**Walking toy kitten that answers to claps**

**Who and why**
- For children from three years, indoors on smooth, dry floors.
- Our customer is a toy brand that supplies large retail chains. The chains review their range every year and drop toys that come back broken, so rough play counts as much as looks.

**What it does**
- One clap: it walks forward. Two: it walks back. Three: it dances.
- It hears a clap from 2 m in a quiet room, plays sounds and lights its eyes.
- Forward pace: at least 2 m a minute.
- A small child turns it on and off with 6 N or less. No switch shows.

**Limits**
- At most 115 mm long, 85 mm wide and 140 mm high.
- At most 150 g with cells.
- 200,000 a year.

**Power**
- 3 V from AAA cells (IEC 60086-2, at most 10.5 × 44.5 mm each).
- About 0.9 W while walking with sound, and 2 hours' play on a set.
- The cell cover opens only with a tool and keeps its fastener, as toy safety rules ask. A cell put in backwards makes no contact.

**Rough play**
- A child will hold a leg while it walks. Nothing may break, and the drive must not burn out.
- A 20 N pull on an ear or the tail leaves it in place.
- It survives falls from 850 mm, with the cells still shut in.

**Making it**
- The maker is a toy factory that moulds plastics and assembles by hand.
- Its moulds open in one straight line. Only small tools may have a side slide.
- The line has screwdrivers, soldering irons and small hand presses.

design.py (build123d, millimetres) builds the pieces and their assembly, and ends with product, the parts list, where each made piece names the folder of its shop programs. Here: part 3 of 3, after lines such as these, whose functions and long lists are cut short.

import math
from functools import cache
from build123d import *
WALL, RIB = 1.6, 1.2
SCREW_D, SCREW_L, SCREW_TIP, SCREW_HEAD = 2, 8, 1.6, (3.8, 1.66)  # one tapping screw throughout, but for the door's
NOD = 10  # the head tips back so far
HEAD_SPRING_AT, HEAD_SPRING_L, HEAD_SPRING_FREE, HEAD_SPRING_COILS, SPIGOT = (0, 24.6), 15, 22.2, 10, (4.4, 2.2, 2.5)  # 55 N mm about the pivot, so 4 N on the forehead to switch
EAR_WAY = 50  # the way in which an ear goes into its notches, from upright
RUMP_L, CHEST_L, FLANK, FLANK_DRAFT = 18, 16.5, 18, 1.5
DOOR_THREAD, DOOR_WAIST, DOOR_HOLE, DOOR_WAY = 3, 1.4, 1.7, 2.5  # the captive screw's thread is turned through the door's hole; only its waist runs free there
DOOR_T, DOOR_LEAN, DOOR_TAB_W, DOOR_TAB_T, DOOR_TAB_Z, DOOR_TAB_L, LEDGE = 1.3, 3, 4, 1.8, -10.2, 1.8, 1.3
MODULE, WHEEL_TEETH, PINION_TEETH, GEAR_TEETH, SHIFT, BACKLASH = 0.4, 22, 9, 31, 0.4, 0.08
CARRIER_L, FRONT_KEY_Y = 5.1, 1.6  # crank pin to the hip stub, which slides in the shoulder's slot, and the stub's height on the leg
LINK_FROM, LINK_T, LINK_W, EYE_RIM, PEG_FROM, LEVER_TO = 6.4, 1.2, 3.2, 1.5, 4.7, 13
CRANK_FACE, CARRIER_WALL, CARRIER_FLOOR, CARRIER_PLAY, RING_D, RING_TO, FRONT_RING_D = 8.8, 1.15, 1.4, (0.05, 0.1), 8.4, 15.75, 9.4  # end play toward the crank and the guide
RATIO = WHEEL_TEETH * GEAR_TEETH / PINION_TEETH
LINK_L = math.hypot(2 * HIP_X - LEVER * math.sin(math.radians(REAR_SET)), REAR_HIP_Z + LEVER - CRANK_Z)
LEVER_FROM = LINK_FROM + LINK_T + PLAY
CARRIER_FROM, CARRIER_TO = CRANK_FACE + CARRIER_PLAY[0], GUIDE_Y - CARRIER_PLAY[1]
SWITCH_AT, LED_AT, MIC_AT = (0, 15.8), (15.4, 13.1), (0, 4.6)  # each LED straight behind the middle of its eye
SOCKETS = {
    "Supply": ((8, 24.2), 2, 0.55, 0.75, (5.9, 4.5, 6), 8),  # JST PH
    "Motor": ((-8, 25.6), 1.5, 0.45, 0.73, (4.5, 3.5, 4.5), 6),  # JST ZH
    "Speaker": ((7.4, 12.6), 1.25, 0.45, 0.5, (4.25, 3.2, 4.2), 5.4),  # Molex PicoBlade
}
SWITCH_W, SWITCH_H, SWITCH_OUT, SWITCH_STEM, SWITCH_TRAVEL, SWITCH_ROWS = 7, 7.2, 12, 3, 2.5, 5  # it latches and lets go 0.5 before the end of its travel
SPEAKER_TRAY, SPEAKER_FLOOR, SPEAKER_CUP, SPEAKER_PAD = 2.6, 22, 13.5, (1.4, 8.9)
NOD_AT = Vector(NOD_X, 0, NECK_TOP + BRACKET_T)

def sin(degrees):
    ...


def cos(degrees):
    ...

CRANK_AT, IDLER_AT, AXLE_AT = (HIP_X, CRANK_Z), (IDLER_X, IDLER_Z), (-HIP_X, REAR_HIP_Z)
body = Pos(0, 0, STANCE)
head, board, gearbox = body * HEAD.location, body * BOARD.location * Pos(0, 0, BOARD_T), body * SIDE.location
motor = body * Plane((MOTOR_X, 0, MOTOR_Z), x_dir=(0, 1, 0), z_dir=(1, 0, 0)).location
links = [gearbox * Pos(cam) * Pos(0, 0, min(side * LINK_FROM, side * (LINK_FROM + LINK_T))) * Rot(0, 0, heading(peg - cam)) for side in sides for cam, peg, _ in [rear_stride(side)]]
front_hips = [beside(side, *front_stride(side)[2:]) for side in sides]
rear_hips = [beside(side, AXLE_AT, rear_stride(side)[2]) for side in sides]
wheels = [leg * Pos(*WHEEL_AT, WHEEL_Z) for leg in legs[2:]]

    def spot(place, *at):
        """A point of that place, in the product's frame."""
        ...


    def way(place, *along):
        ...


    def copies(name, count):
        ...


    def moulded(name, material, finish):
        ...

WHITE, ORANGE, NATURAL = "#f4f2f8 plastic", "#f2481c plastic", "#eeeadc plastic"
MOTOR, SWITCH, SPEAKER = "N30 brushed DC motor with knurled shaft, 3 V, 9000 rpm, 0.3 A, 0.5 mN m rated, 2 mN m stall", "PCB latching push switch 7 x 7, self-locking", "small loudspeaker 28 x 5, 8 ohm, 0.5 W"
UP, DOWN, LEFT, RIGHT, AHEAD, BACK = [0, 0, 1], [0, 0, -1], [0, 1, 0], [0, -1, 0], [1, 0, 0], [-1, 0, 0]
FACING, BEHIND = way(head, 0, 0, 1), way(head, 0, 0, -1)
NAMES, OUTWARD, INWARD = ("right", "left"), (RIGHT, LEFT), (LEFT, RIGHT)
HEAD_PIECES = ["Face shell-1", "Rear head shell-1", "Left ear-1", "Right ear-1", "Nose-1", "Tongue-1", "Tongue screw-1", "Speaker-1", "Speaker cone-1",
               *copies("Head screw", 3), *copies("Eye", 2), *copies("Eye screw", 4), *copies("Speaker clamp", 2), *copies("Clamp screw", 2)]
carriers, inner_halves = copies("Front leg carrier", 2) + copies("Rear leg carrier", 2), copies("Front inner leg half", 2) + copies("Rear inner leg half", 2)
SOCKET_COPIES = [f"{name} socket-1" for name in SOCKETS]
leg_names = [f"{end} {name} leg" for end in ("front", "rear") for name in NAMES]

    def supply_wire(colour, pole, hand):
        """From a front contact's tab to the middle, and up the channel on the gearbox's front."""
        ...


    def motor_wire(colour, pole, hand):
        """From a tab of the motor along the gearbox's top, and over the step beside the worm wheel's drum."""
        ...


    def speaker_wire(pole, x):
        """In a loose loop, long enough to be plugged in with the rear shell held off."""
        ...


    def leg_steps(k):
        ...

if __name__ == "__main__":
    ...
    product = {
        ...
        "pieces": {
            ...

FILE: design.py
            **{k: v for name in ("Left ear", "Right ear", "Tail") for k, v in moulded(name, "TPE", ORANGE).items()},
            **{k: v for name in ("Right gearbox half", "Left gearbox half", "Worm", "Crank gear", "Crank", "Front leg carrier", "Rear leg carrier", "Wheel") for k, v in moulded(name, "acetal (POM)", WHITE).items()},
            **{k: v for name in ("Worm wheel", "Pinion") for k, v in moulded(name, "PA6", NATURAL).items()},
            **moulded("Eye", "PC", "#0b0b10 plastic"),  # smoked and translucent: black from outside until the LEDs glow through
            "Crank shaft": {"folder": "crank_shaft", "material": "cold-heading steel C10C", "finish": "nickel"},
            "Idler shaft": {"folder": "idler_shaft", "material": "cold-heading steel C10C", "finish": "nickel"},
            "Clutch spring": {"folder": "clutch_spring", "material": "spring steel", "finish": "steel"},
            "Head spring": {"folder": "head_spring", "material": "spring steel", "finish": "nickel"},
            "Link": {"folder": "link", "material": "steel DC01", "finish": "nickel"},
            "Cell contact": {"folder": "cell_contact", "material": "brass C260", "finish": "nickel", "set": True},
            "Bridge contact": {"folder": "bridge_contact", "material": "brass C260", "finish": "nickel", "set": True},
            "Cell spring": {"folder": "cell_spring", "material": "spring steel", "finish": "nickel"},
            "Board": {"folder": "board", "material": "FR4", "finish": "blue"},
            **{f"{name} screw": {"bought": "TAPPING 2x8"} for name in ("Torso", "Gearbox", "Hip", "Paw", "Bracket", "Head", "Eye", "Tongue", "Clamp")},
            "Door screw": {"bought": "captive pan head screw M2 x 8 with waisted shank, DIN 7964", "material": "zinc steel", "finish": "nickel", "grams": 0.24,
                           "threads": [{"male": True, "d": SCREW_D, "pitch": 0.4, "from": [0, 0, DOOR_THREAD - SCREW_L], "to": [0, 0, -SCREW_L]}]},
            "Door insert": {"bought": "INSERT M2x3"},
            **{f"{name} {part}": {"bought": f"{series} two-pole {kind}, keyed, {amps} A", "material": "pa66", "finish": "white plastic", "grams": grams}
               for name, series, amps, grams in (("Supply", "JST PH 2.0", 2, 0.14), ("Motor", "JST ZH 1.5", 1, 0.07), ("Speaker", "Molex PicoBlade 1.25", 1, 0.05))
               for part, kind in (("socket", "board socket"), ("plug", "crimp plug"))},
            "Wheel pin": {"bought": "ISO2338 1.5x6"},
            "Rear axle": {"bought": "hardened dowel pin ISO 8734, 2 x 24", "material": "bearing steel 100Cr6", "finish": "steel", "grams": 0.6},
            "Cell": {"bought": "CELL AAA", "grams": 11.5},
            "LED": {"bought": "LED 3"},
            "Motor": {"bought": MOTOR, "material": "zinc steel", "finish": "zinc steel", "grams": 8.5},
            "Motor shaft": {"bought": MOTOR, "material": "stainless steel 420", "finish": "steel", "grams": 0.5},
            "Motor capacitor": {"bought": "axial ceramic capacitor 100 nF 50 V, motor suppression", "material": "ceramic", "finish": "#d8a838 plastic", "grams": 0.05},
            "Switch": {"bought": SWITCH, "material": "pa66", "finish": "black plastic", "grams": 0.62},
            "Switch stem": {"bought": SWITCH, "material": "pom", "finish": "white plastic", "grams": 0.08},
            "Microphone": {"bought": "electret microphone, 6 mm, with two pins", "material": "aluminium", "finish": "aluminium", "grams": 0.26},
            "Speaker": {"bought": SPEAKER, "material": "zinc steel", "finish": "zinc steel", "grams": 5.3},
            "Speaker cone": {"bought": SPEAKER, "material": "polyester film", "finish": "black", "grams": 0.16, "flexible": True},
        },
        "bodies": {
            "torso": ["Lower torso-1"],
            "rotor": ["Motor shaft-1", "Worm-1"],
            "idler": ["Idler shaft-1", "Pinion-1", "Worm wheel-1", "Clutch spring-1"],
            "crank": ["Crank shaft-1", "Crank gear-1", "Crank-1", "Crank-2"],
            **{f"{name} link": [f"Link-{k + 1}"] for k, name in enumerate(NAMES)},
            **{name: [carriers[k], inner_halves[k], f"Outer leg half-{k + 1}", f"Hip screw-{k + 1}", f"Paw screw-{k + 1}", *[f"Wheel pin-{k - 1}"] * (k > 1)] for k, name in enumerate(leg_names)},
            **{f"{name} wheel": [f"Wheel-{k + 1}"] for k, name in enumerate(NAMES)},
            "head": HEAD_PIECES,
            "stem": ["Switch stem-1"],
        },
        "joins": [
            ["Worm-1", "Motor shaft-1", "press"], ["Pinion-1", "Idler shaft-1", "press"],
            *[[name, "Crank shaft-1", "press"] for name in ("Crank gear-1", "Crank-1", "Crank-2")],
            ["Cell spring-1", "Bridge contact-1", "solder"], ["Cell spring-2", "Cell contact-2", "solder"], ["Motor capacitor-1", "Motor-1", "solder"],
            *[[name, "Board-1", "solder"] for name in ("Switch-1", "LED-1", "LED-2", "Microphone-1", "Head spring-1", *SOCKET_COPIES)],
            *[[f"{name} plug-1", f"{name} socket-1", "press"] for name in SOCKETS],
            *[[f"Outer leg half-{k + 1}", half, "glue"] for k, half in enumerate(inner_halves)],
            ["Door insert-1", "Lower torso-1", "press"],
            ["Board-1", "Neck bracket-1", "glue"], ["Nose-1", "Face shell-1", "glue"],
        ],

        "joints": [
            {"name": "crank", "type": "hinge", "on": "torso", "moves": "crank", "at": spot(gearbox, *CRANK_AT, 0), "axis": RIGHT},
            {"name": "idler", "type": "hinge", "on": "torso", "moves": "idler", "at": spot(gearbox, *IDLER_AT, 0), "axis": RIGHT},
            {"name": "rotor", "type": "hinge", "on": "torso", "moves": "rotor", "at": spot(motor), "axis": AHEAD},
            *[joint for k, name in enumerate(NAMES) for joint in (
                {"name": f"front {name} hip", "type": "hinge", "on": "crank", "moves": leg_names[k], "at": spot(front_hips[k], 0, CARRIER_L, (CARRIER_FROM + CARRIER_TO - CARRIER_FLOOR) / 2), "axis": RIGHT},
                {"name": f"{name} link", "type": "hinge", "on": "crank", "moves": f"{name} link", "at": spot(links[k], 0, 0, LINK_T / 2), "axis": RIGHT},
                {"name": f"rear {name} hip", "type": "hinge", "on": "torso", "moves": leg_names[k + 2], "at": spot(rear_hips[k], 0, 0, LEVER_FROM), "axis": RIGHT},
                {"name": f"{name} wheel", "type": "hinge", "on": leg_names[k + 2], "moves": f"{name} wheel", "at": spot(wheels[k]), "axis": RIGHT})],
            {"name": "nod", "type": "hinge", "on": "torso", "moves": "head", "at": spot(body, *NOD_AT), "axis": RIGHT, "range": [0, NOD], "holds_by": "hand"},
            {"name": "switch", "type": "slide", "on": "torso", "moves": "stem", "at": spot(board, *SWITCH_AT, SWITCH_OUT), "axis": BACK, "range": [0, SWITCH_TRAVEL]},
        ],
        "stops": [{"joint": "nod", "at": at, "between": [shell, "Neck bracket-1"]} for at, shell in ((0, "Face shell-1"), (NOD, "Rear head shell-1"))],
        "springs": [{"copy": "Head spring-1", "from": ["torso", spot(board, *HEAD_SPRING_AT, 0)], "to": ["head", spot(board, *HEAD_SPRING_AT, HEAD_SPRING_L)]}],
        "loops": [loop for k, name in enumerate(NAMES) for loop in (
            {"between": ["torso", leg_names[k]], "type": "slot", "at": spot(front_hips[k], 0, 0, FLANK - WALL / 2), "axis": RIGHT, "along": UP},
            {"between": [f"{name} link", leg_names[k + 2]], "at": spot(links[k], LINK_L, 0, LINK_T / 2), "axis": RIGHT})],
        "couples": [
            {"follows": "idler", "drive": "rotor", "ratio": -1 / WHEEL_TEETH, "between": ["Worm wheel-1", "Worm-1"]},
            {"follows": "crank", "drive": "idler", "ratio": -PINION_TEETH / GEAR_TEETH, "between": ["Crank gear-1", "Pinion-1"]},
        ],
        "followers": [{"joint": "switch", "between": ["Switch stem-1", "Face shell-1"], "toward": -1}],
        "drives": [{"joint": "rotor", "by": ["Motor-1", "Motor shaft-1"], "rated": 0.0005, "peak": 0.002, "speed": 9000 * 6}],
        "balances": True,
        "rolls": {"along": AHEAD, "wheels": [[f"{name} wheel", f"Wheel-{k + 1}"] for k, name in enumerate(NAMES)]},
        # One rail: 3 V from two AAA cells in series, 0.3 A walking with sound, 1 A as the motor starts. With a leg held fast the clutch slips and the motor runs on.
        #   Red and black: cell contacts to the supply plug, through a resettable fuse of 0.75 A to the P-MOSFET that the head's switch gates. It is the only stop.
        #   Blue and white: the board's H-bridge of four MOSFETs (4 A), through the motor plug, to the motor. There is no brake or encoder; moves are timed.
        #   Two white: the rail, and the MOSFET that the controller pulses, through the speaker plug to the speaker.
        #   On the board: the controller, behind a diode and its own capacitor; microphone with its amplifier, eye LEDs and switch.
        "cables": [
            supply_wire("red", 1, 1), supply_wire("black", 0, -1), motor_wire("blue", 1, 1), motor_wire("white", 0, -1),
            speaker_wire(1, -SPEAKER_PAD[0]), speaker_wire(0, SPEAKER_PAD[0]),
        ],
        "order": [
            {"put": ["Lower torso-1"]},
            {"put": ["Door insert-1"], "from": UP, "travel": 6},
            {"group": "bridge", "steps": [{"put": ["Bridge contact-1"]}, {"put": ["Cell spring-1"], "from": AHEAD, "travel": 6}]},
            {"group": "minus contact", "steps": [{"put": ["Cell contact-2"]}, {"put": ["Cell spring-2"], "from": BACK, "travel": 6}]},
            *[{"put": [name], "from": DOWN, "travel": 14} for name in ("@bridge", "@minus contact", "Cell contact-1")],
            {"group": "motor", "steps": [{"put": ["Motor-1", "Motor shaft-1"]}, {"put": ["Worm-1"], "from": AHEAD, "travel": 10}, {"put": ["Motor capacitor-1"], "from": BACK, "travel": 5}]},
            {"group": "idler", "steps": [{"put": ["Idler shaft-1"]}, *[{"put": [name], "from": RIGHT, "travel": 14} for name in ("Clutch spring-1", "Worm wheel-1", "Pinion-1")]]},
            {"group": "crank shaft", "steps": [{"put": ["Crank shaft-1"]}, {"put": ["Crank gear-1"], "from": RIGHT, "travel": 18}]},
            {"group": "gearbox", "steps": [
                {"put": ["Left gearbox half-1"]},
                *[{"put": [name], "from": RIGHT, "travel": 26} for name in ("@motor", "@idler", "@crank shaft", "Right gearbox half-1", "Rear axle-1")],
                {"put": copies("Gearbox screw", 2), "from": LEFT, "travel": 10},
                *[{"put": [f"{name}-{k + 1}"], "from": out, "travel": 12} for k, out in enumerate(OUTWARD) for name in ("Link", "Crank", "Rear leg carrier", "Front leg carrier")],
            ]},
            {"put": ["@gearbox"], "from": UP, "travel": 20},
            {"group": "back", "steps": [{"put": ["Upper torso-1"]}, {"put": ["Tail-1"], "path": [[0, 0, -4], [3.3, 0, -6], [3, 0, -6.5], [1.6, 0, -7], [0, 0, -25]]}]},
            {"put": ["@back"], "from": UP, "travel": 25},
            {"put": copies("Torso screw", 4), "from": DOWN, "travel": 18},
            *[step for k in (2, 3, 0, 1) for step in leg_steps(k)],
            {"put": ["Collar-1"], "from": UP, "travel": 22},
            {"put": ["Neck bracket-1"], "from": UP, "travel": 6},
            {"put": copies("Bracket screw", 2), "from": UP, "travel": 16},
            {"group": "board", "steps": [{"put": ["Board-1"]}, {"put": ["Switch-1", "Switch stem-1"], "from": AHEAD, "travel": 6}, {"put": ["LED-1", "LED-2", "Microphone-1", "Head spring-1"], "from": AHEAD, "travel": 6},
                                         {"put": SOCKET_COPIES, "from": BACK, "travel": 6}]},
            {"put": ["@board"], "from": UP, "travel": 14},
            {"put": [f"{name} plug-1" for name in SOCKETS], "from": BACK, "travel": 8},
            {"group": "rear of the head", "steps": [
                {"put": ["Rear head shell-1"]},
                *[{"put": names, "from": FACING, "travel": 24} for names in (["Speaker-1", "Speaker cone-1"], copies("Speaker clamp", 2), copies("Clamp screw", 2))],
                *[{"put": [name], "from": way(head, hand * sin(EAR_WAY), cos(EAR_WAY), 0), "travel": 14} for name, hand in (("Left ear-1", 1), ("Right ear-1", -1))],
            ]},
            {"group": "face", "steps": [
                {"put": ["Face shell-1"]},
                *[{"put": names, "from": BEHIND, "travel": 30} for names in (copies("Eye", 2), copies("Eye screw", 4), ["Tongue-1"], ["Tongue screw-1"])],
                {"put": ["Nose-1"], "from": FACING, "travel": 8},
            ]},
            {"put": ["@rear of the head"], "from": BEHIND, "travel": 30},
            {"put": ["@face"], "from": FACING, "travel": 30},
            {"put": copies("Head screw", 3), "from": BEHIND, "travel": 26},
            {"put": copies("Cell", 2), "from": DOWN, "travel": 16},
            {"put": ["Battery door-1"], "path": [[-DOOR_TAB_L - 0.3, 0, 0], [0, 0, -2], [-65, 0, 0]]},
            {"put": ["Door screw-1"], "from": DOWN, "travel": 10},
        ],
        # A push on the forehead tips the head back and switches it on; one clap walks it forward, two back, three start the dance
        "show": [
            {"move": {"nod": NOD}, "seconds": 0.4}, {"move": {"nod": 0}, "light": True, "seconds": 0.4},
            {"move": {"rotor": 1080 * RATIO, "roll": 90}, "seconds": 2, "steady": True}, {"move": {"rotor": 360 * RATIO, "roll": 64}, "seconds": 1.4, "steady": True},
            *[{"move": {"rotor": (360 + turn) * RATIO}, "seconds": 0.4} for turn in (180, 0, 180, 0)],
        ],
        "spec": {"size": [100, None, None], "grams": 125, "volts": 3, "watts": 0.9, "run_hours": 2},
    }
